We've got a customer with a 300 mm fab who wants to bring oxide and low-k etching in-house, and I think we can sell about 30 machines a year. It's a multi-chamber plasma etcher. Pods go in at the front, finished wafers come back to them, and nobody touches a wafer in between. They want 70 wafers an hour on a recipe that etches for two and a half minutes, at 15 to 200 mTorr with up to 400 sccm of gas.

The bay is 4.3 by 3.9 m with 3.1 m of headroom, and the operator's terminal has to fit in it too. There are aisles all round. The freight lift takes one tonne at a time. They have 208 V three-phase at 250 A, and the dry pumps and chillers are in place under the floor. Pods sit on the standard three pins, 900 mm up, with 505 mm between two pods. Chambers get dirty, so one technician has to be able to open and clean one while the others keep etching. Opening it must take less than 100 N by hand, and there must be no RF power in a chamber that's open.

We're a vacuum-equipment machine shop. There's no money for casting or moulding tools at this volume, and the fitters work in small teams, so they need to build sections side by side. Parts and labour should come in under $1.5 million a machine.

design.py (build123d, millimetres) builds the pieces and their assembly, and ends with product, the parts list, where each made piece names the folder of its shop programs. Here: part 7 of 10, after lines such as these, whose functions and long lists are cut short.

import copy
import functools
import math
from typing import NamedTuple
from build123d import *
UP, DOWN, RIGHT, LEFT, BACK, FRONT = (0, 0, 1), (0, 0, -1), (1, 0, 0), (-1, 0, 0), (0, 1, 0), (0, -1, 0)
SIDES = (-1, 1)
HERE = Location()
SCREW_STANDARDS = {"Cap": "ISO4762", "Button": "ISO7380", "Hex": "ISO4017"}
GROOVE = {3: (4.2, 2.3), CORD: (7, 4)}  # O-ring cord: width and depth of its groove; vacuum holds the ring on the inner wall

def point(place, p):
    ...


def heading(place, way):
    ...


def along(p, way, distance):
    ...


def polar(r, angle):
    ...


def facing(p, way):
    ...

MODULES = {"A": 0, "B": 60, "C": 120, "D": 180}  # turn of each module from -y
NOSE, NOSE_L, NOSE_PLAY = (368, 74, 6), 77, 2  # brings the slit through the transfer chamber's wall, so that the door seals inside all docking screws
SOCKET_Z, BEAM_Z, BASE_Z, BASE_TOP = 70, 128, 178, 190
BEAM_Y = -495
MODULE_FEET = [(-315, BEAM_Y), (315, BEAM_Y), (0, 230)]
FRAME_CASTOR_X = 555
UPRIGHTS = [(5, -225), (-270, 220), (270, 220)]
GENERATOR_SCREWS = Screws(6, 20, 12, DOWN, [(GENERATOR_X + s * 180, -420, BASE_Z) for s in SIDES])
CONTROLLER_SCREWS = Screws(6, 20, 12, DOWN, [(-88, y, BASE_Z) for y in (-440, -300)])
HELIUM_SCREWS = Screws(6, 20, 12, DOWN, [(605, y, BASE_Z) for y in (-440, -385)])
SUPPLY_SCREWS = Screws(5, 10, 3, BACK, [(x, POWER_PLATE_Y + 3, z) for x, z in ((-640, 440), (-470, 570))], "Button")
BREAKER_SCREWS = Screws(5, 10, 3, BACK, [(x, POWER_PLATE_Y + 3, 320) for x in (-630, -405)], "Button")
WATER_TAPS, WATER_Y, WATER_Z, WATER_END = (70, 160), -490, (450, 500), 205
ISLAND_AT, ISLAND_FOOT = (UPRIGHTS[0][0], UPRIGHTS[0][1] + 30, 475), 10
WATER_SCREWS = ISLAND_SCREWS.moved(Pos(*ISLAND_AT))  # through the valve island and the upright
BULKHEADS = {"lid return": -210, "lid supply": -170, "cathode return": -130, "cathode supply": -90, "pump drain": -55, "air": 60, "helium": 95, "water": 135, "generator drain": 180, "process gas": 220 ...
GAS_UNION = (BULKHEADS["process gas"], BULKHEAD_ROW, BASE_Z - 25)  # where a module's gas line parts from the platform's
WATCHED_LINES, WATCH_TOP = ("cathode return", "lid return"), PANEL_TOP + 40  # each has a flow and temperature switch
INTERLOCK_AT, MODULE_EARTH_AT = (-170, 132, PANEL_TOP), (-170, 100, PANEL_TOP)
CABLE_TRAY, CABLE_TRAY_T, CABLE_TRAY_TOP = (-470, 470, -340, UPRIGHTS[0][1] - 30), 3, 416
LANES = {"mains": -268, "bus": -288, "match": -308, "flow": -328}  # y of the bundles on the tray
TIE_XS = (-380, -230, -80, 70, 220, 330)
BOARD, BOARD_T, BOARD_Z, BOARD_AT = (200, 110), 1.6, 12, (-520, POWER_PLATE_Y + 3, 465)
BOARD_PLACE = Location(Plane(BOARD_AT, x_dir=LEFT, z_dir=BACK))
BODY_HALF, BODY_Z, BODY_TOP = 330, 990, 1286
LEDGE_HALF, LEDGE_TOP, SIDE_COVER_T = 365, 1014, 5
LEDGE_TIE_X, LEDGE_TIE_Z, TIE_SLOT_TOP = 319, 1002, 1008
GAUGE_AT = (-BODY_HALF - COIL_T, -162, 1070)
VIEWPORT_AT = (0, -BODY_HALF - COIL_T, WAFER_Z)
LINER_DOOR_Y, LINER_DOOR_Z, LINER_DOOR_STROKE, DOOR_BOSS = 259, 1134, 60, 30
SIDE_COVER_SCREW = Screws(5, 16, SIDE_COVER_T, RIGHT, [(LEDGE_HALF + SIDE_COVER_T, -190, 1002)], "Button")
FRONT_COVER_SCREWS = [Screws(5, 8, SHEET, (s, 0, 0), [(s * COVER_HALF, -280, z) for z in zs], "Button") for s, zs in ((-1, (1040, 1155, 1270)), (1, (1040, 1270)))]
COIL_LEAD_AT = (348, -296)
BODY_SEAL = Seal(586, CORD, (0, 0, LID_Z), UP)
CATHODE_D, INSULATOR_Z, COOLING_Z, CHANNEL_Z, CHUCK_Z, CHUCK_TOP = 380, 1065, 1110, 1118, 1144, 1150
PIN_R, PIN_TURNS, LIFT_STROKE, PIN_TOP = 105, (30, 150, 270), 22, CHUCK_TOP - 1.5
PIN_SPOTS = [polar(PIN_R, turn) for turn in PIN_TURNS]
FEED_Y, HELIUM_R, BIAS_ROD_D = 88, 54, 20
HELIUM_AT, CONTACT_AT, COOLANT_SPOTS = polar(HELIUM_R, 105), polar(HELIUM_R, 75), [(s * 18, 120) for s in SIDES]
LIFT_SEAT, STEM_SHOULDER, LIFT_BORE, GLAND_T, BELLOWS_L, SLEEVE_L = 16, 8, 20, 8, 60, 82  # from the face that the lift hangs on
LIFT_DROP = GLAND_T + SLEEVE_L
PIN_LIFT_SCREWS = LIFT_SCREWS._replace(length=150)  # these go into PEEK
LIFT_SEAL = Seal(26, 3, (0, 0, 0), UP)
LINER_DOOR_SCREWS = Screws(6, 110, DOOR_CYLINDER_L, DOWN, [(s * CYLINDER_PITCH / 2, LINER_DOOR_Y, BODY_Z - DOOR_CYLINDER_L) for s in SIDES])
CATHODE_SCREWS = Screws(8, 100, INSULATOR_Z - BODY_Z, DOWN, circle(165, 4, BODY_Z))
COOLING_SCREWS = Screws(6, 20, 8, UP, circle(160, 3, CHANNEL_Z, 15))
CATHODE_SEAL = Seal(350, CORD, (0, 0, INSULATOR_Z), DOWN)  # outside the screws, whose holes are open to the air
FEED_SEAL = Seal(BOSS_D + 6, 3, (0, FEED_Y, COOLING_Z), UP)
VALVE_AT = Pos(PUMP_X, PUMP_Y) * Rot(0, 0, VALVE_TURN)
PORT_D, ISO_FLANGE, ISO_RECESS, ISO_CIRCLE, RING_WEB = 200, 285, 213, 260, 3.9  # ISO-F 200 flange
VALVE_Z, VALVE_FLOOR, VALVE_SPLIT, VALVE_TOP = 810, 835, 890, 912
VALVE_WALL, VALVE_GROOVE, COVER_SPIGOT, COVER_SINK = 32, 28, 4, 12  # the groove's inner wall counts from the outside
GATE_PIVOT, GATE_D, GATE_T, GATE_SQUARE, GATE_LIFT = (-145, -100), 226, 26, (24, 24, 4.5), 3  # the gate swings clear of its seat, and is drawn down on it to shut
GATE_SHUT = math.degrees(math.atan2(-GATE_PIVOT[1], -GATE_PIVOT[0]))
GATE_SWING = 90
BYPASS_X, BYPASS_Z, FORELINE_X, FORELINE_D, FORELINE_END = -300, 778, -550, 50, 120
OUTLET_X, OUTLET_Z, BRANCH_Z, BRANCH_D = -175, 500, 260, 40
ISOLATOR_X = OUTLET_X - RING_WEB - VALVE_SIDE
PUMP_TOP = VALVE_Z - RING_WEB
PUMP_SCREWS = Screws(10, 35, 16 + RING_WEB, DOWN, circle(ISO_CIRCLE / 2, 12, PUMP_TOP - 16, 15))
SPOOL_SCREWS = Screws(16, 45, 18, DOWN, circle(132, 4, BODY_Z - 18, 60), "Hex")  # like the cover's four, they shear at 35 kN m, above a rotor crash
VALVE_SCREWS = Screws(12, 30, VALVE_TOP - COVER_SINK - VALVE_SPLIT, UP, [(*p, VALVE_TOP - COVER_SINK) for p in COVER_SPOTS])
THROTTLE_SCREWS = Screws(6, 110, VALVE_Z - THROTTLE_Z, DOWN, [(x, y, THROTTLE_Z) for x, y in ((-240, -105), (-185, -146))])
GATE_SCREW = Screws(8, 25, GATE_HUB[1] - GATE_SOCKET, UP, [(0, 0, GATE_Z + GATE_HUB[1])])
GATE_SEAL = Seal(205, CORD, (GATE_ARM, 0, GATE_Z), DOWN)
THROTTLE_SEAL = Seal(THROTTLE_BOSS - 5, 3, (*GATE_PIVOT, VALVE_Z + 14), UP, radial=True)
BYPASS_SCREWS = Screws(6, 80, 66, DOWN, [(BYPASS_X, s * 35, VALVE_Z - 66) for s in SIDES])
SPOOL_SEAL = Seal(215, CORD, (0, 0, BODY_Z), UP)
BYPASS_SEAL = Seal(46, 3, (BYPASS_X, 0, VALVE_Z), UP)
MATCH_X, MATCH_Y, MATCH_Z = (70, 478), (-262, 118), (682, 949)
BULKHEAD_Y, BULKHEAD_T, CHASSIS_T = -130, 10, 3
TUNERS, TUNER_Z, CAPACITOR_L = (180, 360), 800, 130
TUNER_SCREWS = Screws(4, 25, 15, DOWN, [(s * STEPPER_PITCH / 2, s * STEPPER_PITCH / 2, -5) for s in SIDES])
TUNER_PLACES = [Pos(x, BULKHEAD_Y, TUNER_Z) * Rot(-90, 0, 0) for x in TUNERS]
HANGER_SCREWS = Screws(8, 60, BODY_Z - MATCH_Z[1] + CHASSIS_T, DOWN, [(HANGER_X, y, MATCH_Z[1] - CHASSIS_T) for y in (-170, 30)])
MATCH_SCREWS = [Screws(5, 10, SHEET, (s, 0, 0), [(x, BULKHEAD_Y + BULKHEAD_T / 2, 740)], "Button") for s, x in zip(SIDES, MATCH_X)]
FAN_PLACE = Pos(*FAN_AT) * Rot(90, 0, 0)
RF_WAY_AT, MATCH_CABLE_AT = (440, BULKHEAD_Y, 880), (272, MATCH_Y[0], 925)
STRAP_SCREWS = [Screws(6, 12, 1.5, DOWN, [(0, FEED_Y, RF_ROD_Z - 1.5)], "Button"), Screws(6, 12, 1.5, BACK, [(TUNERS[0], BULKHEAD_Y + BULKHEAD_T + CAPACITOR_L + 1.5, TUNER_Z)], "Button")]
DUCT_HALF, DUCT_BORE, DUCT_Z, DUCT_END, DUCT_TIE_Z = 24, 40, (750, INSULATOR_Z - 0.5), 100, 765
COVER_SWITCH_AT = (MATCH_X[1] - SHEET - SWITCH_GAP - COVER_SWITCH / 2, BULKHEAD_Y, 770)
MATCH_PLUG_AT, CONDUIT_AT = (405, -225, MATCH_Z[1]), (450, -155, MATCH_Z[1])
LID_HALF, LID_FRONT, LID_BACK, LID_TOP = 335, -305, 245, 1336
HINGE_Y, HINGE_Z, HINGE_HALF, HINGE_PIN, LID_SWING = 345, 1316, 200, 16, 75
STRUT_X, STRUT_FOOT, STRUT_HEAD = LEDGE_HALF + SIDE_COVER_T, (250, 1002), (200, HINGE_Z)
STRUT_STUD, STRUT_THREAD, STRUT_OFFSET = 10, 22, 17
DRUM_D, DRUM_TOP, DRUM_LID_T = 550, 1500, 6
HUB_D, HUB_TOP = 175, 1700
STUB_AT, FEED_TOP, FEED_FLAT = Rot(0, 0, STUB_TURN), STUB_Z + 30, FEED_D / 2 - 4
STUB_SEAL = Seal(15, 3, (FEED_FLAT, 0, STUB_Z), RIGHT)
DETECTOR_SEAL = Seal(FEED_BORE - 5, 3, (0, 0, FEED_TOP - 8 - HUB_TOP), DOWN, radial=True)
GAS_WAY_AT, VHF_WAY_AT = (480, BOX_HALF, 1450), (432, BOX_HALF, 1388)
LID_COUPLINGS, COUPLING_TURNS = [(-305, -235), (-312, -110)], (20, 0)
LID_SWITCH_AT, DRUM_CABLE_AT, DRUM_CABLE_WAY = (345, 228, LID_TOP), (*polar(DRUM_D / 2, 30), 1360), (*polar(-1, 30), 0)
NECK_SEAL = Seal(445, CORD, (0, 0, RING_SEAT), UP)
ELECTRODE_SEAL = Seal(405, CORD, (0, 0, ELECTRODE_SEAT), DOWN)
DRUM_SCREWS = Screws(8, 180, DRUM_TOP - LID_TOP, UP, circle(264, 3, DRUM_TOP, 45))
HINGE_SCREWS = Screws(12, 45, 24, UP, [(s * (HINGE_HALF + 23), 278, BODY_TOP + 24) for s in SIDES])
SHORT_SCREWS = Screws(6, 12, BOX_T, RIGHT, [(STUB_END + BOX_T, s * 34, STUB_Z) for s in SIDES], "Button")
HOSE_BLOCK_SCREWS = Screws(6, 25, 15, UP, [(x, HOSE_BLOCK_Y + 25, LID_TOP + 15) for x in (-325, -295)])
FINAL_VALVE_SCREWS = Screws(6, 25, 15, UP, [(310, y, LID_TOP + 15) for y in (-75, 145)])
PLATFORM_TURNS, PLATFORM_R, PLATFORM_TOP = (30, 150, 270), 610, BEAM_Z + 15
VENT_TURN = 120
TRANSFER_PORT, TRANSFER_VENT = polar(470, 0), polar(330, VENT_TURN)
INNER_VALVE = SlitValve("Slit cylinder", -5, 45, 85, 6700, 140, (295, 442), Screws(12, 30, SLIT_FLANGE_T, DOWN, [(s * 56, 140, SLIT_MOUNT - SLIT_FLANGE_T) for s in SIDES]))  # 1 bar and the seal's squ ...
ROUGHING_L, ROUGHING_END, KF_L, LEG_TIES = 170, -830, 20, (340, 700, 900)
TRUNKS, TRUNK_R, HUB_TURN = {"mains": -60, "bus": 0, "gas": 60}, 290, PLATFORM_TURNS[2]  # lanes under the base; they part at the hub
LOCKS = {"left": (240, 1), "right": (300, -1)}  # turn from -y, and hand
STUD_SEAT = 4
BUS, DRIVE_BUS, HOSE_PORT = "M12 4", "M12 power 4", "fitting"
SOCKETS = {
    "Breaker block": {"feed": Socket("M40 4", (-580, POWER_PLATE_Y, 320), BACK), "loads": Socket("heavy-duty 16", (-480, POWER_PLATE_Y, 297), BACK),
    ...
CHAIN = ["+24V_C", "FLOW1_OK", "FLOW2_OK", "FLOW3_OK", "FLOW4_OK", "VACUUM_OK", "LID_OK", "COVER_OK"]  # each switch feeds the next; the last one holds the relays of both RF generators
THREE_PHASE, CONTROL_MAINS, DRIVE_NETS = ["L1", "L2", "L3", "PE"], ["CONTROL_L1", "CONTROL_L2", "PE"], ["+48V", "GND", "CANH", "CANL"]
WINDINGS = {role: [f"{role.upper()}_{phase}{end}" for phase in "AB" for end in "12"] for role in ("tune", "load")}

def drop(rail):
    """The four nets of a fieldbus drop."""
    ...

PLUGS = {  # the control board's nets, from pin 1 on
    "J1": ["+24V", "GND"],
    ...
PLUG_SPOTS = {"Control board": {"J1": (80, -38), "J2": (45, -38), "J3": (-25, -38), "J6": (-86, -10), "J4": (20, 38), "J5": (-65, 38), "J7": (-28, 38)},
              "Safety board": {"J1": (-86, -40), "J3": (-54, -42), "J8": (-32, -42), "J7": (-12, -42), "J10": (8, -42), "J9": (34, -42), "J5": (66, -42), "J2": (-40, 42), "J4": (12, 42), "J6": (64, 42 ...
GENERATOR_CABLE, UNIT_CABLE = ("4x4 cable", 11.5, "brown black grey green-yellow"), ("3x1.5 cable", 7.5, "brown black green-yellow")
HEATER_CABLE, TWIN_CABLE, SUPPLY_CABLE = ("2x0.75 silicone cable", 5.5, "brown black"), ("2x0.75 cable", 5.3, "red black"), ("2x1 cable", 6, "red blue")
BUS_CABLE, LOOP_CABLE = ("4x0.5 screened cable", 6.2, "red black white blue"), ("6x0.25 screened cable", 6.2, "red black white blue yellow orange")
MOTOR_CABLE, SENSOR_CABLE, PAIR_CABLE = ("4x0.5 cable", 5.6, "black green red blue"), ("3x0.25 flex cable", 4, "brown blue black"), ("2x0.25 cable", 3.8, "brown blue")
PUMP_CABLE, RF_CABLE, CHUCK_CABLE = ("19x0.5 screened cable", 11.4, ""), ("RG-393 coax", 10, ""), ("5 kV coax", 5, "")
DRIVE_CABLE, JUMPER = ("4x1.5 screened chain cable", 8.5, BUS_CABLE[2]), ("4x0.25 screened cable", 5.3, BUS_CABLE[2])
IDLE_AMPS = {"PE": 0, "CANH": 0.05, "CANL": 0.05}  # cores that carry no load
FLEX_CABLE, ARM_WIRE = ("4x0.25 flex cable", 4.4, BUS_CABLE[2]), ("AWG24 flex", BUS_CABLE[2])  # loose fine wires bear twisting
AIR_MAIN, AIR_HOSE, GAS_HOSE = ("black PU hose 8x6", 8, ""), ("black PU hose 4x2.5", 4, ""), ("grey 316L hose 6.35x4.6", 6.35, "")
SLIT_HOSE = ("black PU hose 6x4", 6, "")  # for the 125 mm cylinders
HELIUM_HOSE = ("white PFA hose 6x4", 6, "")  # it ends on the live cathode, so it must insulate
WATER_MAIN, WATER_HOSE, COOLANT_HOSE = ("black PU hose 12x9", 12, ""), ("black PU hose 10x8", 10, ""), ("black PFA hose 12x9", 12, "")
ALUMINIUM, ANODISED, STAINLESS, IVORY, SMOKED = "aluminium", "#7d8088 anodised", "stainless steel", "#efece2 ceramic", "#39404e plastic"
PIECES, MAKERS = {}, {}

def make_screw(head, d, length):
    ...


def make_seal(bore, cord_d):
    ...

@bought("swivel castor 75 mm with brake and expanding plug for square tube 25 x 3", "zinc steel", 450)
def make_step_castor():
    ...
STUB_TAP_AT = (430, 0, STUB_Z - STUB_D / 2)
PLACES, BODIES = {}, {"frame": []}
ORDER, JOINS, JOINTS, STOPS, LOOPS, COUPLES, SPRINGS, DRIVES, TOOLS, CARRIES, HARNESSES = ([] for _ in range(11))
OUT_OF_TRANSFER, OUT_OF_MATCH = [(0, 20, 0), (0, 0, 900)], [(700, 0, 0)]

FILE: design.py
class Stage:
    """A sub-assembly: where it stands, the body that it moves with, and the steps that build it."""

    def __init__(self, at, steps, body="frame", name=""):
        self.at, self.steps, self.body, self.name = at, steps, body, name

    def shifted(self, place=HERE, body=None):
        """The same steps, seen from another place or for another body."""
        return Stage(self.at * place, self.steps, body or self.body, self.name)

    def aside(self, name, place=HERE, body=None):
        """A group that is built apart and then fitted."""
        return Stage(self.at * place, [], body or self.body, f"{self.name} {name}".strip())

    def point(self, p):
        return point(self.at, p)

    def way(self, way):
        return heading(self.at, way)

    def step(self, names, way, travel=None, path=None, **more):
        if isinstance(way, str):
            how = {"in_place": way}
        elif path:
            how = {"path": [self.way(move) for move in path]}
        else:
            how = {"from": self.way(way), "travel": travel or 400}
        self.steps.append({"put": names, **(how if self.steps else {}), **more})

    def copy(self, piece, place=HERE, body=None, **joins):
        PLACES.setdefault(piece, []).append(self.at * place)
        name = f"{piece}-{len(PLACES[piece])}"
        BODIES.setdefault(body or self.body, []).append(name)
        JOINS.extend([name, other, kind] for kind, others in joins.items() for other in ([others] if isinstance(others, str) else others))
        return name

    def put(self, piece, place=HERE, way=UP, travel=None, path=None, **joins):
        """One copy, or one at each of a list of places; further words name joins, such as weld=frame."""
        names = [self.copy(piece, p, **joins) for p in (place if isinstance(place, list) else [place])]
        self.step(names, way, travel, path)
        return names if isinstance(place, list) else names[0]

    def unit(self, case, output, place=HERE, way=UP, body=None, travel=None, path=None, output_place=HERE):
        """A bought unit whose output belongs to another body."""
        names = [self.copy(case, place), self.copy(output, place * output_place, body)]
        self.step(names, way, travel, path)
        return names

    def fit(self, group, way=UP, travel=None, path=None):
        first = not self.steps
        self.steps.append({"group": group.name, "steps": group.steps})
        self.step(["@" + group.name], way, travel, path)
        if first:
            self.steps[-1] = {"put": ["@" + group.name]}

    def screw(self, *patterns, then=None):
        """Screws go straight in; where room is short they are first brought under their holes by the moves "then"."""
        for s in patterns:
            name = f"{s.head} screw M{s.d}x{s.length}"
            PIECES[name] = {"bought": f"{SCREW_STANDARDS[s.head]} M{s.d}x{s.length}", "finish": STAINLESS}
            MAKERS[name] = functools.partial(make_screw, s.head, s.d, s.length)
            self.put(name, [facing(p, s.out) for p in s.spots], s.out, s.length + 2, then and [along((0, 0, 0), s.out, s.length + 2), *then])

    def screw_round(self, s, skew=0, sink=0):
        """Screws under a flange: each is brought in along its radius, or askew to it, and over the rim of its counterbore."""
        for x, y, z in s.spots:
            self.screw(s._replace(spots=[(x, y, z)]), then=[along((0, 0, 0), s.out, sink)] * bool(sink) + [point(Rot(0, 0, skew), (6 * x, 6 * y, 0))])

    def seal(self, s, **more):
        name = f"Seal {s.bore}x{s.cord}"
        PIECES[name] = {"bought": f"ORING {s.bore}x{s.cord}", "material": "rubber FKM"}
        MAKERS[name] = functools.partial(make_seal, s.bore, s.cord)
        return self.put(name, facing(along(s.at, s.out, 0 if s.radial else -GROOVE[s.cord][1] / 2), s.out), s.out, **more)

    def joint(self, name, kind, at, axis, span=None, on=None, **more):
        """A joint that moves the body of the same name."""
        JOINTS.append({"name": name, "type": kind, "on": on or self.body, "moves": name, "at": self.point(at), "axis": self.way(axis), **({"range": span} if span else {}), **more})

    def drive(self, name, kind, at, axis, span, by, rated, speed, peak=None, on=None, **more):
        self.joint(name, kind, at, axis, span, on)
        DRIVES.append({"joint": name, "by": by, "rated": rated, "peak": peak or rated, "speed": speed, "brake": False, **more})

    def spring(self, copy, foot, head, body):
        SPRINGS.append({"copy": copy, "from": [self.body, self.point(foot)], "to": [body, self.point(head)]})


def copies(piece):
    shape = MAKERS[piece]()
    return [place * shape for place in PLACES[piece]]


def newest(piece, back=0):
    """The copy that was placed last, or so many before it."""
    return f"{piece}-{len(PLACES[piece]) - back}"


class Node(NamedTuple):
    """An end or a hold of a harness: where the free cable starts, and the ways in which it arrives and leaves."""
    name: str
    at: tuple
    arrives: tuple
    leaves: tuple

    def backward(self):
        """The same hold, passed the other way."""
        way = along((0, 0, 0), self.leaves, -1)
        return self._replace(arrives=way, leaves=way)


class Harness:
    """Cables or hoses that are laid together. Spots are the stage's; a piece stands for its newest copy, or one so many back."""

    def __init__(self, stage, name, after):
        self.stage, self.ends, self.holds, self.runs, self.wires, self.cables = stage, {}, {}, [], [], []
        HARNESSES.append({"name": f"{stage.name} {name}".strip(), "after": after if after.startswith("@") else newest(after), "ends": self.ends, "holds": self.holds, "runs": self.runs, "wires": self.wires, "cables": self.cables})

    def seen_from(self, place):
        """The same harness, with its spots given in another frame."""
        other = copy.copy(self)
        other.stage = self.stage.shifted(place)
        return other

    def ending(self, name, start, way, **end):
        self.ends[name] = end
        return Node(name, start, along((0, 0, 0), way, -1), way)

    def plug(self, piece, socket, back=0, **more):
        place, found = PLACES[piece][-1 - back], SOCKETS[piece][socket]
        *_, depth, stands = found.size()
        mouth, out = point(place, along(found.at, found.out, depth)), heading(place, found.out)
        name = f"{piece.lower()} {socket}" + f" {back + 1}" * bool(back)
        return self.ending(name, along(mouth, out, stands), out, on=newest(piece, back), by=found.by.replace("nipple", HOSE_PORT), at=mouth, out=out, **more)

    def terminals(self, piece, socket, pitch, back=0):
        """A row of screw or spring terminals, along the unit's x."""
        return self.plug(piece, socket, back, row=heading(PLACES[piece][-1 - back], RIGHT), pitch=pitch)

    def board(self, ref, back=0, piece="Control board", **more):
        place, board = PLACES[piece][-1 - back], newest(piece, back)
        return self.ending(f"{board.lower()} {ref}", point(place, (*PLUG_SPOTS[piece][ref], 20)), heading(place, UP), board=board, ref=ref, **more)

    def safety(self, ref):
        """A plug of the safety board; its housing goes on in the cabinet."""
        return self.board(ref, piece="Safety board", fitted_in_place=True, keyed="label")

    def strip(self, name, at, way):
        """Where a cable's jacket ends and its cores go on."""
        at, way = self.stage.point(at), self.stage.way(way)
        self.ends[name] = {"by": "strip", "at": at, "along": way}
        return Node(name, at, way, way)

    def end(self, name, by, at, out, **more):
        at, out = self.stage.point(at), self.stage.way(out)
        return self.ending(name, at, out, by=by, at=at, out=out, **more)

    def hold(self, at, way, **how):
        """With no further word, a loose breakout."""
        name, at, way = f"h{len(self.holds) + 1}", self.stage.point(at), self.stage.way(way)
        self.holds[name] = {**how, "at": at, "along": way}
        return Node(name, at, way, way)

    def tie(self, piece, at, way, back=0):
        return self.hold(at, way, tie=newest(piece, back))

    def pad(self, piece, at, way, back=0, **more):
        """A bonded mount, where a tie has nothing to go round."""
        return self.hold(at, way, by="glue", on=newest(piece, back), **more)  # the mount is glued and the cable tied to it

    def run(self, start, *further, **more):
        """Leads the bundle through holds and past spots; each stretch is cut to the length of its curve."""
        via, spots = [start.name], []
        for stop in further:
            if not isinstance(stop, Node):
                spots.append(self.stage.point(stop))
                continue
            curve = Edge.make_spline([start.at, *spots, stop.at], [start.leaves, stop.arrives], scale=False)
            via += [5 * math.ceil(round(curve.length / 5, 1)), *spots, stop.name]
            start, spots = stop, []
        self.runs.append({"via": via, **more})
        return start

    def trunk(self, start, *further):
        """A run of many cables, laced together."""
        return self.run(start, *further, cover="ties")

    def cable(self, kind, first, second, nets=(), amps=0, pins=None, far_pins=None):
        """Its cores take the pins in turn from 1 on, unless these are listed."""
        (words, d, colours), count = kind, range(1, len(nets) + 1)
        cores = [[net, str(a), str(b), colour, IDLE_AMPS.get(net, amps)] for net, a, b, colour in zip(nets, pins or count, far_pins or count, colours.split())]
        self.cables.append({"kind": words, "d": d, "from": first.name, "to": second.name, **({"cores": cores} if cores else {})})

    def fan_out(self, source, nets, drops):
        """Cables that take a plug's pins one after the other; a drop is a kind of cable, its far end and its amps."""
        taken = 0
        for kind, unit, amps in drops:
            count = len(kind[2].split())
            self.cable(kind, source, unit, nets[taken:taken + count], amps, range(taken + 1, taken + count + 1))
            taken += count

    def strands(self, size, colours, first, second, nets, amps=0, pin=1, far_pin=1):
        """Single wires, which take the pins in turn from those named."""
        self.wires += [[net, f"{first.name}.{pin + k}", f"{second.name}.{far_pin + k}", f"{size} {colour}", IDLE_AMPS.get(net, amps)] for k, (net, colour) in enumerate(zip(nets, colours.split()))]

    def earth(self, size, first, second, pin=1, far_pin=1):
        self.strands(size, "green-yellow", first, second, ["PE"], 0, pin, far_pin)

    def line(self, kind, first, *further):
        """A hose or a ready-made cable on a run of its own."""
        self.cable(kind, first, self.run(first, *further))


def fit_board(stage, piece, plate, path):
    tray = stage.put("Board tray", path=path, snap=plate)
    stage.put(piece, Pos(0, 0, BOARD_Z), path=path, snap=tray)


def fit_lift(stage, name):
    """The bellows-sealed air lift under the face z = 0; it is turned as a whole to screw its stem into what it lifts, and then bolted on."""
    weldment = stage.aside("lift bellows")
    gland = weldment.put("Lift gland")
    bellows = weldment.put("Lift bellows", Pos(0, 0, -GLAND_T - BELLOWS_L), DOWN, weld=gland)
    weldment.shifted(body=name).put("Lift stem", way=DOWN)
    weldment.seal(LIFT_SEAL)
    stage.fit(weldment, DOWN)
    stage.put("Lift sleeve", way=DOWN)
    cylinder = stage.unit("Lift cylinder", "Lift cylinder rod", Pos(0, 0, -LIFT_DROP), DOWN, name)
    stage.spring(bellows, (0, 0, -GLAND_T), (0, 0, -GLAND_T - BELLOWS_L), name)
    stage.drive(name, "slide", (0, 0, -LIFT_DROP), UP, [0, LIFT_STROKE], cylinder, 270, 30)


def build_module_frame(module):
    base = module.put("Module base")
    front = module.put("Front beam", way=DOWN, weld=base)
    module.put("Spine beam", way=DOWN, weld=[base, front])
    module.put("Foot socket", [Pos(*p) for p in MODULE_FEET[:2]], DOWN, weld=front)
    uprights = module.put("Upright", [Pos(*p) for p in UPRIGHTS], weld=base)
    module.put("Cable tray", weld=[uprights[0], module.put("Power plate", weld=base)], travel=700)
    module.put("Facility panel", travel=900, weld=base)
    module.put("Top plate", weld=uprights)
    module.put("Frame castor", [Pos(s * FRAME_CASTOR_X, BEAM_Y, BEAM_Z) * Rot(0, 0, s * 30) for s in SIDES], DOWN)
    module.put("Levelling castor", Pos(*MODULE_FEET[2], BEAM_Z), DOWN)
    for spot in MODULE_FEET[:2]:  # a plate spreads the load on the raised floor's tiles
        JOINS.append([module.put("Levelling foot", Pos(*spot), DOWN), module.put("Floor plate", Pos(*spot), DOWN), "rests"])


def fit_cathode(module, tag):
    cathode = module.aside("cathode")
    insulator = cathode.put("Cathode insulator")
    lift = cathode.shifted(Pos(0, 0, INSULATOR_Z))
    fit_lift(lift, f"pins {tag}")
    pins = lift.shifted(body=f"pins {tag}")
    star = pins.put("Lift spider")
    lift.screw(PIN_LIFT_SCREWS)
    pins.put("Lift pin", [Pos(*p) for p in PIN_SPOTS], glue=star)
    cathode.seal(FEED_SEAL)
    chuck = cathode.aside("chuck")
    base = chuck.put("Cooling base")
    plate = chuck.put("Cooling plate", braze=base)
    puck = chuck.put("Chuck base", glue=plate)
    chuck.put("Chuck electrode", glue=puck)
    chuck.put("Chuck", glue=puck)
    cathode.fit(chuck)
    cathode.screw(COOLING_SCREWS)
    cathode.put("Chuck contact", Pos(*CONTACT_AT), DOWN)
    cathode.seal(CATHODE_SEAL)
    module.fit(cathode, travel=500)
    module.screw(CATHODE_SCREWS, then=[(0, 0, -150), (700, 0, 0)])
    TOOLS.append({"on": star, "at": module.point((0, 0, CHUCK_TOP)), "payload_kg": 0.13})
    return insulator


def fit_liners(module, tag, body, insulator):
    lower = module.put("Lower liner", rests=body)
    module.put("Confinement magnet", glue=lower)
    ring = module.put("Cover ring", rests=insulator)
    module.put("Edge ring", rests=ring)
    module.put("Upper liner", rests=body)
    module.put("Front liner", rests=body)
    module.seal(BODY_SEAL, snap=body)
    name = f"liner door {tag}"
    cylinder = module.unit("Liner cylinder", "Liner cylinder rod", Pos(0, LINER_DOOR_Y, BODY_Z), DOWN, name, 170)
    module.shifted(body=name).put("Liner door", rests=cylinder[1])
    module.screw(LINER_DOOR_SCREWS)
    module.drive(name, "slide", (0, LINER_DOOR_Y, BODY_Z), DOWN, [0, LINER_DOOR_STROKE], cylinder, 270, 80)


def fit_pump_stack(module, tag):
    name, lift = f"throttle {tag}", f"gate seal {tag}"
    valve = module.aside("valve", VALVE_AT)
    housing = valve.put("Valve housing")
    valve.put("Pump ring", Pos(0, 0, PUMP_TOP), DOWN)
    pump = valve.put("Turbopump", way=DOWN)
    valve.screw_round(PUMP_SCREWS)
    parked = Pos(*GATE_PIVOT) * Rot(0, 0, GATE_SHUT + GATE_SWING)
    motor = valve.aside("motor")
    case, quill, shaft = motor.copy("Throttle drive"), motor.copy("Throttle quill", Pos(*GATE_PIVOT), lift), motor.copy("Throttle shaft", parked, name)
    motor.step([case, quill, shaft], UP)
    motor.seal(THROTTLE_SEAL)
    valve.fit(motor, DOWN)
    valve.screw(THROTTLE_SCREWS)
    gate = valve.aside("gate", parked, name)
    gate.seal(GATE_SEAL, glue=gate.put("Valve gate"))
    valve.fit(gate)
    valve.shifted(parked, name).screw(GATE_SCREW)
    valve.drive(lift, "slide", (*GATE_PIVOT, VALVE_Z), DOWN, [0, GATE_LIFT], [case, quill], 1500, 3)
    JOINTS[-1]["after"] = {name: GATE_SWING}
    valve.drive(name, "hinge", (*GATE_PIVOT, VALVE_Z), DOWN, [0, GATE_SWING], [quill, shaft], 12, 120, 18, on=lift)
    valve.put("Valve seal", Pos(0, 0, VALVE_SPLIT - 2))
    top = valve.aside("cover")
    top.put("Pump spool", weld=top.put("Valve cover"))
    valve.fit(top)
    valve.screw_round(VALVE_SCREWS, sink=COVER_SINK)
    valve.seal(SPOOL_SEAL)
    line = valve.aside("foreline")
    main = line.put("Foreline", Pos(FORELINE_X, 0))
    line.put("Foreline flange", Pos(FORELINE_X, 0, FORELINE_END), DOWN, weld=main)
    branch = line.put("Foreline branch", way=RIGHT, weld=main)
    isolator = line.put("Foreline valve", Pos(ISOLATOR_X, 0, OUTLET_Z), weld=branch)
    bypass = line.put("Bypass valve", Pos(FORELINE_X, 0, BYPASS_Z), weld=main)
    tube = line.put("Bypass tube", way=RIGHT, weld=bypass)
    line.put("Bypass block", way=RIGHT, weld=tube)
    line.seal(BYPASS_SEAL)
    valve.put("Outlet ring", facing((OUTLET_X, 0, OUTLET_Z), LEFT), LEFT)
    valve.fit(line, LEFT)
    valve.screw(BYPASS_SCREWS)
    for turn in (0, 180):
        valve.shifted(Pos(OUTLET_X - RING_WEB / 2, 0, OUTLET_Z) * Rot(0, 90, turn)).put("Outlet clamp jaw", way=BACK, clamp=[pump, isolator])
    module.fit(valve, path=[(0, 0, -10), (-700, 0, 0)])
    stack = module.shifted(VALVE_AT)
    stack.screw_round(SPOOL_SCREWS, -30)
    stack.put("Port jacket", way="tied", glue=housing)  # opened at its slit and wrapped round
    stack.put("Bonnet jacket", way=LEFT, glue=housing)


def fit_match(module, tag):
    match = module.aside("match")
    chassis = match.put("Match chassis")
    bulkhead = match.put("Match bulkhead", way=DOWN, weld=chassis)
    match.put("Lid conduit", Pos(*CONDUIT_AT), weld=chassis)
    match.put("Feed duct", way=LEFT, weld=chassis)
    network = match.aside("network")
    coil = network.put("Match coil")
    for role, place, way in zip(("tune", "load"), TUNER_PLACES, (DOWN, DOWN)):
        JOINS.append([network.unit("Vacuum capacitor", "Capacitor screw", place, way, f"{role} {tag}")[0], coil, "solder"])
    match.fit(network, DOWN)
    match.put("Match fan", FAN_PLACE, path=[(0, -30, 0), (0, 0, -300)], snap=bulkhead)
    for role, place in zip(("tune", "load"), TUNER_PLACES):
        tuner = match.shifted(place)
        motor = tuner.unit("Stepper", "Stepper shaft", body=f"{role} {tag}", path=[(0, 0, -30), (0, 400, 0)])
        for x, y, z in TUNER_SCREWS.spots:
            tuner.screw(TUNER_SCREWS._replace(spots=[(x, y, z)]), then=[(x, 0, 0), (0, 400, 0)])
        tuner.drive(f"{role} {tag}", "hinge", (0, 0, 0), UP, [-1800, 1800], motor, 0.6, 1800, 1)
    match.put("Cover switch", Pos(*COVER_SWITCH_AT) * Rot(90, 0, 0), path=[(0, -15, 0), *OUT_OF_MATCH])
    match.put("Match jack", Pos(*MATCH_PLUG_AT))
    match.put("Match hanger")
    module.put("Bias rod", Pos(0, FEED_Y), path=[(0, 0, -400), (0, 600, 0)])
    module.fit(match, path=[(0, 0, -225), *OUT_OF_MATCH])
    module.screw(HANGER_SCREWS, then=OUT_OF_MATCH)
    module.put("Bias strap", path=[(0, 4, -4), (520, 0, 0)])
    module.screw(STRAP_SCREWS[0], then=[(0, 0, -200), *OUT_OF_MATCH])
    module.screw(STRAP_SCREWS[1], then=OUT_OF_MATCH)
    module.put("Match cover", way=FRONT, travel=700)
    module.screw(*MATCH_SCREWS)


def fit_covers(module, body):
    for turn in (0, 90, 180, 270):
        module.shifted(Rot(0, 0, turn)).put("Side coil", path=[(0, -85 - NOSE_L if turn == 180 else -45, 0), (0, 0, 400)], glue=body)
    module.put("Viewport", facing(VIEWPORT_AT, FRONT), FRONT)
    module.put("Side cover", [Pos(LEDGE_HALF, 0), Pos(-LEDGE_HALF - SIDE_COVER_T, 0)])
    x, y, z = SIDE_COVER_SCREW.spots[0]
    module.screw(SIDE_COVER_SCREW, SIDE_COVER_SCREW._replace(out=LEFT, spots=[(-x, y, z)]))
    cover = module.aside("cover")
    cover.put("Cover top", weld=cover.put("Front cover"))
    module.fit(cover, FRONT, 800)
    module.screw(*FRONT_COVER_SCREWS)
    module.put("Pressure gauge", facing(GAUGE_AT, LEFT), LEFT)


def fit_lid(module, tag):
    name = f"lid {tag}"
    lid = module.aside("lid", body=name)
    plate = lid.put("Lid plate")
    lid.put("Lid neck", way=DOWN, weld=plate)
    lid.seal(NECK_SEAL)
    lid.put("Isolating ring")
    electrode = lid.aside("electrode")
    cup = electrode.put("Top electrode")
    electrode.put("Source feed", STUB_AT, weld=electrode.put("Electrode cap", braze=cup))  # screwed in until its flat faces the stub, then welded gas-tight
    electrode.put("Showerhead", way=DOWN, glue=cup)
    electrode.seal(ELECTRODE_SEAL)
    lid.fit(electrode)
    lid.put("Clamp ring")
    stub = lid.shifted(STUB_AT)
    stub.seal(STUB_SEAL)
    drum = lid.aside("drum")
    top = drum.put("Drum top")
    drum.put("Drum shell", way=DOWN, weld=top)
    outer = drum.shifted(STUB_AT)
    hub = outer.put("Source hub", weld=top)
    outer.put("Stub short", way=RIGHT, weld=outer.put("Stub tube", way=RIGHT, weld=hub))
    drum.put("Outer ring coil", way=DOWN, glue=top)
    drum.put("Inner ring coil", way=DOWN, glue=top)
    lid.fit(drum)
    lid.screw(DRUM_SCREWS)
    stub.put("Stub core", way=RIGHT, travel=520)
    stub.put("Stub tap", Pos(*STUB_TAP_AT), DOWN, 50)
    stub.put("Source box", way=RIGHT)
    stub.screw(SHORT_SCREWS)
    detector = lid.aside("detector", Pos(0, 0, HUB_TOP))
    detector.put("Endpoint detector")
    detector.seal(DETECTOR_SEAL, travel=450)
    lid.fit(detector, travel=520)
    lid.put("Lid coupling", [Pos(*p, LID_TOP) * Rot(0, 0, turn) for p, turn in zip(LID_COUPLINGS, COUPLING_TURNS)])
    lid.put("Lid switch", Pos(*LID_SWITCH_AT))
    lid.put("Hose block")
    lid.screw(HOSE_BLOCK_SCREWS)
    lid.put("Final valve")
    lid.screw(FINAL_VALVE_SCREWS)
    lid.put("Twin hose", way="threaded")
    module.fit(lid)
    bridge = module.put("Hinge bridge")
    module.screw(HINGE_SCREWS)
    lean = math.degrees(math.atan2(STRUT_FOOT[0] - STRUT_HEAD[0], STRUT_HEAD[1] - STRUT_FOOT[1]))
    for s, piece in zip(SIDES, ("Gas spring", "Locking gas spring")):
        out, x = (s, 0, 0), s * (STRUT_X + STRUT_OFFSET)
        module.shifted(body=name).put("Hinge pin", facing((s * (HINGE_HALF - 35), HINGE_Y, HINGE_Z), out), out, press=plate)
        strut = module.put(piece, Pos(x, *STRUT_FOOT) * Rot(lean, 0, 90 - 90 * s), out)
        module.shifted(body=name).put("Strut screw", facing((s * STRUT_X, *STRUT_HEAD), out), out)
        module.spring(strut, (x, *STRUT_FOOT), (x, *STRUT_HEAD), name)
    module.joint(name, "hinge", (0, HINGE_Y, HINGE_Z), LEFT, [0, LID_SWING])
    STOPS.append({"joint": name, "at": LID_SWING, "between": [plate, bridge]})


def fit_rack_units(module):
    module.put("Water manifold", way=FRONT)
    module.put("Valve island", Pos(*ISLAND_AT), BACK, 700)
    module.screw(WATER_SCREWS)
    module.put("Flow switch", [Pos(x, WATER_Y, WATER_Z[1]) for x in WATER_TAPS])
    for piece, screws in (("Bias generator", GENERATOR_SCREWS), ("Pump controller", CONTROLLER_SCREWS), ("Helium unit", HELIUM_SCREWS), ("Chuck supply", SUPPLY_SCREWS), ("Breaker block", BREAKER_SCREWS)):
        module.put(piece, way=FRONT, travel=500)
        module.screw(screws)
    fit_board(module.shifted(BOARD_PLACE), "Control board", newest("Power plate"), [(0, 0, 30), (500, 0, 0)])


# ---- Wiring and lines of a module
def along_tray(harness, lane, d, *numbers):
    return [harness.tie("Cable tray", (TIE_XS[k], LANES[lane], CABLE_TRAY_TOP + d / 2), RIGHT) for k in numbers]


def up_upright(harness, x, y, *heights):
    """Ties on the rear upright that stands on that side."""
    return [harness.tie("Upright", (x, y, z), UP, x < 0) for z in heights]


def up_duct(harness, x, y):
    """A tie on the feed duct's tail, at an offset from the bias rod."""
    return harness.tie("Feed duct", (x, FEED_Y + y, DUCT_TIE_Z), UP)


def up_shaft(harness, d, x):
    """Up the gap between the chamber and the transfer chamber."""
    return harness.tie("Chamber body", (x, BODY_HALF + d / 2, LEDGE_TIE_Z), UP), (x, HINGE_Y + 30, 1230)


def over_hinge(harness, d, x, lid_x):
    """On past the lid's axis, so that opening takes no length."""
    return *up_shaft(harness, d, x), ((x + lid_x) / 2, HINGE_Y - 25, LID_TOP + 8), harness.tie("Lid plate", (lid_x, LID_BACK - 10, LID_TOP + d / 2), FRONT)


def from_floor(harness, line):
    """A facility line's coupling in the base."""
    return harness.plug("Facility panel", line)


def into_cathode(harness, port):
    """Its hoses are pushed home on the bench, and go in with it."""
    return harness.plug("Cooling base", port, after=newest("Chuck"))


def wire_mains(module):
    h = Harness(module, "mains", "Control board")
    loads = h.plug("Breaker block", "loads", row=module.way(RIGHT), amps=35)
    fork = h.run(loads, (-455, -262, 335), h.tie("Cable tray", (TIE_XS[0], LANES["mains"], 402), RIGHT))
    generator = h.run(fork, (-260, -200, 330), h.pad("Module base", (-42, -60, BASE_TOP + 6), BACK), (20, 50, 215), h.plug("Bias generator", "mains"))
    controller = h.run(fork, (-240, -215, 345), (-150, -160, 255), h.plug("Pump controller", "mains"))
    helium = h.run(fork, (-310, -243, 412), *along_tray(h, "mains", 8, 1, 3, 5), (395, -380, 432), (420, -480, 440), h.plug("Helium unit", "mains"))
    heaters = h.run(fork, (-325, -190, 300), h.tie("Module base", (-340, -20, BASE_TOP + 5), BACK), *up_upright(h, -280, 185, 400, 720))
    h.cable(GENERATOR_CABLE, loads, generator, THREE_PHASE, 16)
    h.cable(UNIT_CABLE, loads, controller, ["PUMP_L1", "PUMP_L2", "PE"], 4, (5, 6, 7))
    h.cable(UNIT_CABLE, loads, helium, ["COIL_L2", "COIL_L3", "PE"], 4, (8, 9, 10))
    for piece, pins in (("Port jacket", (11, 12)), ("Bonnet jacket", (13, 14))):
        h.cable(HEATER_CABLE, loads, h.run(heaters, h.plug(piece, "mains")), ["HEAT_L3", "HEAT_L1"], 1, pins)
    h = Harness(module, "frame earth", "Control board")
    block_end, stud = h.plug("Breaker block", "earth"), h.end("stud", "ring M6", along(MODULE_EARTH_AT, UP, STUD_SEAT), LEFT, on=newest("Facility panel"), row=UP)
    h.earth("16 mm2", block_end, h.run(block_end, (-515, -305, 250), *[h.pad("Module base", (-430, y, BASE_TOP + 4), BACK) for y in (-190, -20)], (-345, 92, BASE_TOP + 9), stud))
    h = Harness(module, "24 V", "Control board")
    supply = h.plug("Breaker block", "24 V")
    h.cable(SUPPLY_CABLE, supply, h.run(supply, (-490, -300, 368), (-580, -315, 415), h.board("J1")), PLUGS["J1"], 7.5)


def wire_rack(module):
    h = Harness(module, "rack bus", "Control board")
    board = h.board("J3")
    first = h.run(board, (-460, -305, 426), *along_tray(h, "bus", 16, 0, 1))
    second = h.run(first, *along_tray(h, "bus", 14, 3))
    rear = h.run(second, (112, -266, 440), (125, -215, 442), h.hold((125, -110, 425), BACK))
    drops = [(h.run(rear, (138, 0, 365), h.plug("Bias generator", "bus")), 0.1), (h.run(first, (-180, -235, 428), (-135, -160, 355), h.plug("Pump controller", "bus")), 0.1),
             (h.run(second, *along_tray(h, "bus", 7, 5), (400, -370, 452), h.plug("Helium unit", "bus")), 0.1),
             (h.run(board, (-520, -300, 465), (-585, -295, 545), h.plug("Chuck supply", "bus")), 2), (h.run(rear, (60, -25, 428), h.plug("Valve island", "bus")), 0.4)]
    h.cable(LOOP_CABLE, board, drops[0][0], drop("A") + PLUGS["J3"][20:], 0.1, (1, 2, 3, 4, 21, 22))
    for k, (unit, amps) in enumerate(drops[1:], 1):
        h.cable(BUS_CABLE, board, unit, drop("A"), amps, range(4 * k + 1, 4 * k + 5))
    h = Harness(module, "interlocks", "Control board")
    board = h.board("J6")
    fork = h.run(board, (-385, -325, 432), *along_tray(h, "flow", 7, 1, 2))
    for k, x in enumerate(WATER_TAPS):
        switch = h.run(fork, (25, -335, 428), (x, -385, 495), h.plug("Flow switch", "contact", 1 - k))
        h.cable(PAIR_CABLE, board, switch, CHAIN[k:k + 2], 0.05, (2 * k + 1, 2 * k + 2))
    floor = h.run(board, (-430, -290, 452), (-418, -222, 410), (-392, -160, 245), h.pad("Module base", (-380, -70, BASE_TOP + 4.5), BACK))
    for k, line in enumerate(WATCHED_LINES, len(WATER_TAPS)):
        switch = h.run(floor, (-335, 10, 205), (BULKHEADS[line] - 25, 70, 222), h.plug("Facility panel", f"{line} switch"))
        h.cable(PAIR_CABLE, board, switch, CHAIN[k:k + 2], 0.05, (2 * k + 1, 2 * k + 2))
    h.cable(JUMPER, board, h.run(floor, (-330, 20, 230), (-215, 108, 305), h.plug("Facility panel", "interlock")), PLUGS["J6"][8:], 0.1, range(9, 13))
    h = Harness(module, "pump cable", "Control board")
    h.line(PUMP_CABLE, h.plug("Pump controller", "pump"), (-85, 20, 360), (-165, 75, 460), h.plug("Turbopump", "drive"))


def wire_chamber(module):
    h = Harness(module, "chamber bus", "Control board")
    board = h.board("J4")
    fork = h.run(board, (-525, -270, 520), h.pad("Foreline valve", (-503, -160, 545), BACK))
    throttle = h.run(fork, (-470, -90, 640), (-410, -135, 728), h.plug("Throttle drive", "bus"))
    gauge = h.run(fork, (-420, 90, 570), *up_upright(h, -294, 205, 720, 860), (-420, 120, 975), (-555, -90, 1060), h.plug("Pressure gauge", "bus"))
    h.cable(BUS_CABLE, board, throttle, drop("B"), 1.7)
    h.cable(LOOP_CABLE, board, gauge, PLUGS["J4"][4:], 0.4, range(5, 11))
    h = Harness(module, "match and lid", "Control board")
    board, feedback = [h.board(ref, fitted_in_place=True) for ref in ("J5", "J7")]
    tray = along_tray(h, "match", 18, 1, 3, 4)
    fork = h.trunk(board, (-420, -312, 470), *tray)
    h.run(feedback, (-450, -305, 485), tray[0])
    inside = h.trunk(fork, (320, -290, 448), (420, -250, 510), h.pad("Match cover", (MATCH_X[1] + 8, -235, 700), UP), (470, -292, 765), (330, -285, 700), (272, -300, 880), MATCH_CABLE_AT, h.hold((272, -205, 895), DOWN))
    for k, nets in enumerate(WINDINGS.values()):
        h.cable(MOTOR_CABLE, board, h.run(inside, h.plug("Stepper", "windings", 1 - k)), nets, 2, range(4 * k + 1, 4 * k + 5))
    h.cable(PAIR_CABLE, board, h.run(inside, h.plug("Match fan", "supply")), PLUGS["J5"][8:10], 0.13, (9, 10))
    h.fan_out(feedback, PLUGS["J7"], [*[(FLEX_CABLE, h.run(inside, h.plug("Stepper", "encoder", back)), 0.05) for back in (1, 0)],
                                      (SENSOR_CABLE, h.run(inside, (315, -222, 835), (425, -190, 825), h.plug("Cover switch", "contact")), 0.05)])
    lid = h.run(fork, (266, -286, 443), (285, -215, 455), *up_upright(h, 280, 185, 560, 720), (304, 186, 795), (324, 255, 875), *over_hinge(h, 9, 320, 302))
    detector = h.run(lid, (295, 160, 1400), (270, 150, 1495), (215, 150, DRUM_TOP + 16), h.pad("Drum top", (140, 150, DRUM_TOP + 3), LEFT), h.pad("Source hub", (0, HUB_D / 2 + 3, 1610), UP), (0, 150, 1715), h.plug("Endpoint detector", "bus", fitted_in_place=True))
    h.cable(BUS_CABLE, board, detector, drop("B"), 0.2, range(11, 15))
    h.cable(SENSOR_CABLE, board, h.run(lid, (320, 182, 1385), (340, 205, 1418), h.plug("Lid switch", "contact")), PLUGS["J5"][14:17], 0.05, (15, 16, 17))
    h = Harness(module, "cylinder sensors", "Control board")
    island = h.plug("Valve island", "sensors")
    fork = h.run(island, (-10, 20, 580), up_duct(h, -DUCT_HALF - 4.5, 20))
    for piece, spots, pins in (("Lift cylinder", [(-34, 45, 845)], (1, 2, 3)), ("Liner cylinder", [(-36, 165, 830)], (4, 5, 6))):
        h.cable(SENSOR_CABLE, island, h.run(fork, *spots, h.plug(piece, "sensors")), [f"{piece} {net}" for net in ("24 V", "in", "out")], 0.02, pins)


def wire_coils(module):
    h = Harness(module, "coils", "Control board")
    driver = h.plug("Helium unit", "coils", fitted_in_place=True)

    def tails(piece, side, back=0):
        """Soldered before a cover hides them."""
        return h.plug(piece, side, back, after=newest(piece, back))

    top = h.trunk(driver, (412, -345, 470), h.tie("Cable tray", (CABLE_TRAY[1] - 20, CABLE_TRAY[3] - 17, CABLE_TRAY_TOP + 8), BACK), *up_upright(h, 298, 205, 560, 860))
    ledge, *hinge = over_hinge(h, 12, 292, 262)
    h.trunk(top, (305, 278, 935), ledge)
    rings = h.run(ledge, *hinge, (264, 165, 1352), DRUM_CABLE_AT, h.hold((*polar(215, 30), 1365), DRUM_CABLE_WAY))
    coils = [h.run(top, (330, 150, 952), h.pad("Match chassis", (348, 60, MATCH_Z[1] + 3), FRONT), h.pad("Match chassis", (348, -230, MATCH_Z[1] + 3), FRONT), (*COIL_LEAD_AT, 1002), (335, -325, 1110), tails("Side coil", "right", 3)),
             h.run(ledge, (335, 335, 1105), tails("Side coil", "right", 2)), h.run(ledge, (320, 350, 1110), tails("Side coil", "left", 1)),
             h.run(top, (270, 165, 940), *[h.pad("Top plate", (x, 200, 975), LEFT) for x in (150, -150)], (-270, 170, 950), (-335, 290, 935), up_shaft(h, 6, -350)[0], tails("Side coil", "left")),
             h.run(rings, (195, 30, 1385), tails("Outer ring coil", "leads")), h.run(rings, tails("Inner ring coil", "leads"))]
    for k, coil in enumerate(coils):
        h.cable(TWIN_CABLE, driver, coil, [f"COIL{k + 1}{end}" for end in "+-"], 5, (2 * k + 1, 2 * k + 2))

def wire_rf(module):
    h = Harness(module, "match leads", "Match jack")
    jack, cold = h.plug("Match jack", "pin"), h.plug("Vacuum capacitor", "front")
    live = h.run(jack, (420, -195, 892), RF_WAY_AT, (445, -40, 825), h.plug("Vacuum capacitor", "rear"))
    earth = h.run(cold, h.end("earth", "weld", (RF_WAY_AT[0], BULKHEAD_Y + BULKHEAD_T, TUNER_Z), BACK, on=newest("Match bulkhead")))
    h.wires += [[net, f"{a.name}.1", f"{b.name}.1", "6 mm2 PTFE white", 8] for net, a, b in (("RF", jack, live), ("RF_EARTH", cold, earth))]
    h = Harness(module, "bias cable", "Control board")
    h.line(RF_CABLE, h.plug("Bias generator", "rf"), (470, 50, 430), h.pad("Match cover", (MATCH_X[1] + 7, -90, 760), UP), (575, -165, 930), h.plug("Match jack", "in"))
    h = Harness(module, "source cable", "Control board")
    h.line(RF_CABLE, from_floor(h, "source"), *up_upright(h, 296, 235, 560, 800), *over_hinge(h, 11, 306, 284), (290, 130, 1366), h.pad("Final valve", (312, -10, LID_TOP + 56), FRONT), (385, -170, 1395), point(STUB_AT, VHF_WAY_AT), h.plug("Stub tap", "in", fitted_in_place=True))
    h = Harness(module, "chuck cable", "Control board")
    h.line(CHUCK_CABLE, h.plug("Chuck supply", "out"), (-440, -270, 480), (-250, -215, 432), h.pad("Upright", (-18, -215, 470), UP, 2), (-35, -110, 660), up_duct(h, 12, -DUCT_HALF - 2.5), h.plug("Chuck contact", "in"))


def plumb_air(module):
    h = Harness(module, "air", "Control board")
    h.line(AIR_MAIN, from_floor(h, "air"), (55, 90, 395), h.plug("Valve island", "air"))
    h.line(AIR_HOSE, h.plug("Valve island", "1"), (-100, -40, 560), (-350, -45, 580), h.plug("Foreline valve", "pilot"))
    h.line(AIR_HOSE, h.plug("Valve island", "3"), (-100, -30, 585), (-400, -20, 600), (-650, -40, 540), h.pad("Foreline", (-730, -64, 620), UP), (-715, -10, 820), h.plug("Bypass valve", "pilot"))
    h.line(AIR_HOSE, h.plug("Valve island", "2"), (150, 120, 570), *up_upright(h, 248, 235, 720, 860), (252, 265, 912), (312, 318, 950), *over_hinge(h, 4, 332, 316), (352, 175, 1425), h.plug("Final valve", "pilot"))
    for valve, port, y, spot in (("5", "back", 8, (-61, 240, 936)), ("6", "forth", 13, (-49, 240, 864))):
        h.line(AIR_HOSE, h.plug("Valve island", valve), up_duct(h, -DUCT_HALF - 2, y), spot, h.plug("Liner cylinder", port))
    for valve, port, y, x in (("7", "back", -8, -55), ("8", "forth", -14, -45)):
        h.line(AIR_HOSE, h.plug("Valve island", valve), up_duct(h, -DUCT_HALF - 2, y), (x, 40, 880), h.plug("Lift cylinder", port))


def plumb_gas(module):
    h = Harness(module, "gas", "Control board")
    h.line(GAS_HOSE, from_floor(h, "helium"), (220, 110, 430), h.tie("Cable tray", (CABLE_TRAY[1] - 70, CABLE_TRAY[3] - 17, CABLE_TRAY_TOP + 3), FRONT), (405, -380, 520), h.plug("Helium unit", "in"))
    h.line(HELIUM_HOSE, h.plug("Helium unit", "out"), (400, -430, 540), h.tie("Cable tray", (TIE_XS[4], LANES["flow"], CABLE_TRAY_TOP + 3), LEFT), (80, -270, 480), h.pad("Upright", (28, -220, 620), UP, 2),
           (15, -90, 690), up_duct(h, -12, -DUCT_HALF - 3), into_cathode(h, "helium"))
    edge = [h.tie("Cable tray", (TIE_XS[k], CABLE_TRAY[2] + 4, CABLE_TRAY_TOP + 3), LEFT) for k in (4, 2, 1)]
    h.line(GAS_HOSE, h.plug("Helium unit", "dump"), (400, -440, 490), *edge, (-360, -310, 440), h.plug("Foreline valve", "dump"))
    union = h.end("union", HOSE_PORT, GAS_UNION, UP, mates=f"process gas.{module.name}")
    h.line(GAS_HOSE, union, along(GAS_UNION, UP, 60), (228, 245, 380), *up_upright(h, 268, 253, 560, 800), *over_hinge(h, 6, 342, 328), h.plug("Final valve", "in"))
    h.line(GAS_HOSE, h.plug("Final valve", "out"), (425, -195, 1425), *[point(STUB_AT, p) for p in (GAS_WAY_AT, (530, 20, 1470), (598, 0, 1555))], h.plug("Stub core", "gas"))


def plumb_cooling(module):
    h = Harness(module, "electrode coolant", "Clamp ring")  # long enough to be drawn up through the drum's top and joined there
    h.line(COOLANT_HOSE, h.plug("Twin hose", "supply"), (-5, -198, 1405), (125, -150, 1385), h.plug("Electrode cap", "in"))
    h.line(COOLANT_HOSE, h.plug("Twin hose", "return"), (-112, -122, 1402), (-192, -15, 1378), h.plug("Electrode cap", "out"))
    h = Harness(module, "water", "Control board")
    h.line(WATER_MAIN, from_floor(h, "water"), (230, 70, 465), (310, -290, 465), (290, -450, 470), h.plug("Water manifold", "in"))
    h.line(WATER_HOSE, h.plug("Flow switch", "out", 1), (20, -365, 545), h.plug("Turbopump", "in"))
    h.line(WATER_HOSE, from_floor(h, "pump drain"), (-90, 130, 420), h.plug("Turbopump", "out"))
    h.line(WATER_HOSE, h.plug("Flow switch", "out"), (200, -250, 490), (245, -50, 440), h.plug("Bias generator", "in"))
    h.line(WATER_HOSE, from_floor(h, "generator drain"), (205, 130, 290), h.plug("Bias generator", "out"))
    h = Harness(module, "coolant", "Control board")
    for line, port, (x, _) in zip(("cathode return", "cathode supply"), ("out", "in"), COOLANT_SPOTS):
        h.line(COOLANT_HOSE, from_floor(h, line), up_duct(h, x, DUCT_HALF + 6), into_cathode(h, port))
    h.line(COOLANT_HOSE, from_floor(h, "lid supply"), *up_upright(h, -244, 235, 400, 720), (-262, 290, 850), *up_shaft(h, 12, -320), (-285, 290, 1380), h.plug("Hose block", "in"))
    h.line(COOLANT_HOSE, h.plug("Hose block", "out"), (-285, 160, 1450), (-305, 50, 1385), h.plug("Lid coupling", "end"))
    h.line(COOLANT_HOSE, from_floor(h, "lid return"), *up_upright(h, -275, 256, 560, 800), *over_hinge(h, 12, -298, -265), (-325, 60, 1346), (-352, -90, 1358), h.plug("Lid coupling", "end", 1))


def wire_module(module):
    """Mains, fieldbus and interlocks, coils, RF, air, gas and cooling; the facility lines go on under the floor."""
    for lay in (wire_mains, wire_rack, wire_chamber, wire_coils, wire_rf, plumb_air, plumb_gas, plumb_cooling):
        lay(module)


# ---- Wiring and lines of the platform and the front end
SLIT_VALVES = [*MODULES, *LOCKS]  # in the order of fitting


def since(names, name):
    """How many were fitted after it."""
    return list(names)[::-1].index(name)


def serve_cylinders(h, island, bank, first, branches):
    """Two hoses and a sensor lead from a valve island to each cylinder; a branch is its hold, piece and copy, and the spots on the way."""
    sensors = h.plug(island, f"{bank}sensors")
    h.run(sensors, first)
    for k, (hold, piece, back, *spots) in enumerate(branches):
        hose = SLIT_HOSE if piece == INNER_VALVE.cylinder else AIR_HOSE
        for valve, port in enumerate(("back", "forth"), 2 * k + 1):
            pilot = h.plug(island, f"{bank}{valve}")
            h.run(pilot, first)
            h.cable(hose, pilot, h.run(hold, *spots, h.plug(piece, port, back, after=newest(piece, back))))
        h.cable(SENSOR_CABLE, sensors, h.run(hold, *spots, h.plug(piece, "sensors", back, after=newest(piece, back))), [f"{newest(piece, back)} {net}" for net in ("24 V", "in", "out")], 0.02, range(3 * k + 1, 3 * k + 4))
    return sensors


def pilot_roughing(h, bank, first, last, back):
    pilot = h.plug("Platform island", f"{bank} 8")
    h.run(pilot, first)
    h.cable(AIR_HOSE, pilot, h.run(last, h.plug("Roughing valve", "pilot", back)))


def plumb_platform(machine):
    for side, pair, leg in zip(SIDES, ("AB", "CD"), PLATFORM_TURNS):
        h = Harness(machine, f"slit valves {pair}", "Transfer lid")
        first = h.hold((-290, side * 190, 340), (*polar(1, side * 25), 0))
        base = h.trunk(first, h.tie("Platform base", (30, side * (TRUNK_R - 25), PLATFORM_TOP + 9), RIGHT))
        corner = h.seen_from(Rot(0, 0, leg))
        top = h.trunk(base, *[corner.tie("Platform leg", (10, 38 - PLATFORM_R, z), UP, since(PLATFORM_TURNS, leg)) for z in LEG_TIES[:2]])
        serve_cylinders(h, "Platform island", f"{pair} ", first, [(top, "Slit cylinder", since(SLIT_VALVES, tag)) for tag in pair])
    pilot_roughing(h, pair, first, h.run(base, *[h.tie("Roughing pipe", (TRANSFER_PORT[0], BRANCH_D / 2 + 2, z), UP, 2) for z in (340, 740)]), 2)
    for side, tag in zip(SIDES, ("right", "left")):
        h, back = Harness(machine, f"{tag} lock valves", "Transfer lid"), since(LOCKS, tag)
        first = h.hold((-390, side * 65, 400), UP)
        top = h.trunk(first, *[h.tie("Roughing pipe", (-685, side * 471, z), UP, back) for z in (620, 760)])
        sensors = serve_cylinders(h, "Platform island", f"{tag} ", first, [(top, "Slit cylinder", since(SLIT_VALVES, tag), (-560, side * 370, 830), (-400, side * 235, 775)), (top, "Lift cylinder", back + len(MODULES)),
                                                                        (top, "Door cylinder", back, (-745, side * 380, 840), (-830, side * 370, 830))])
        h.cable(BUS_CABLE, sensors, h.run(top, (-655, side * 440, 835), (-662, side * 375, 888), h.plug("Vent valve", "bus", back)), ["+24V_P", "GND", "VENT", "PRESSURE"], 0.3, range(10, 14))
        pilot_roughing(h, tag, first, top, back)
    h = Harness(machine, "air and nitrogen", "Transfer lid")
    h.line(AIR_MAIN, h.end("air supply", "open", (-200, 0, 20), UP), h.plug("Platform island", "air"))
    for side, tag in zip(SIDES, ("right", "left")):
        h.line(GAS_HOSE, h.end(f"{tag} nitrogen", "open", (-710, side * 440, 20), UP), h.tie("Roughing pipe", (-708, side * 500, 500), UP, since(LOCKS, tag)), h.plug("Vent valve", "nitrogen", since(LOCKS, tag)))
    edge = polar(394, VENT_TURN)
    h.line(GAS_HOSE, h.end("transfer nitrogen", "open", (*edge, 20), UP), h.pad("Platform base", (*edge, BEAM_Z + 7), UP), h.plug("Vent valve", "nitrogen", len(LOCKS)))
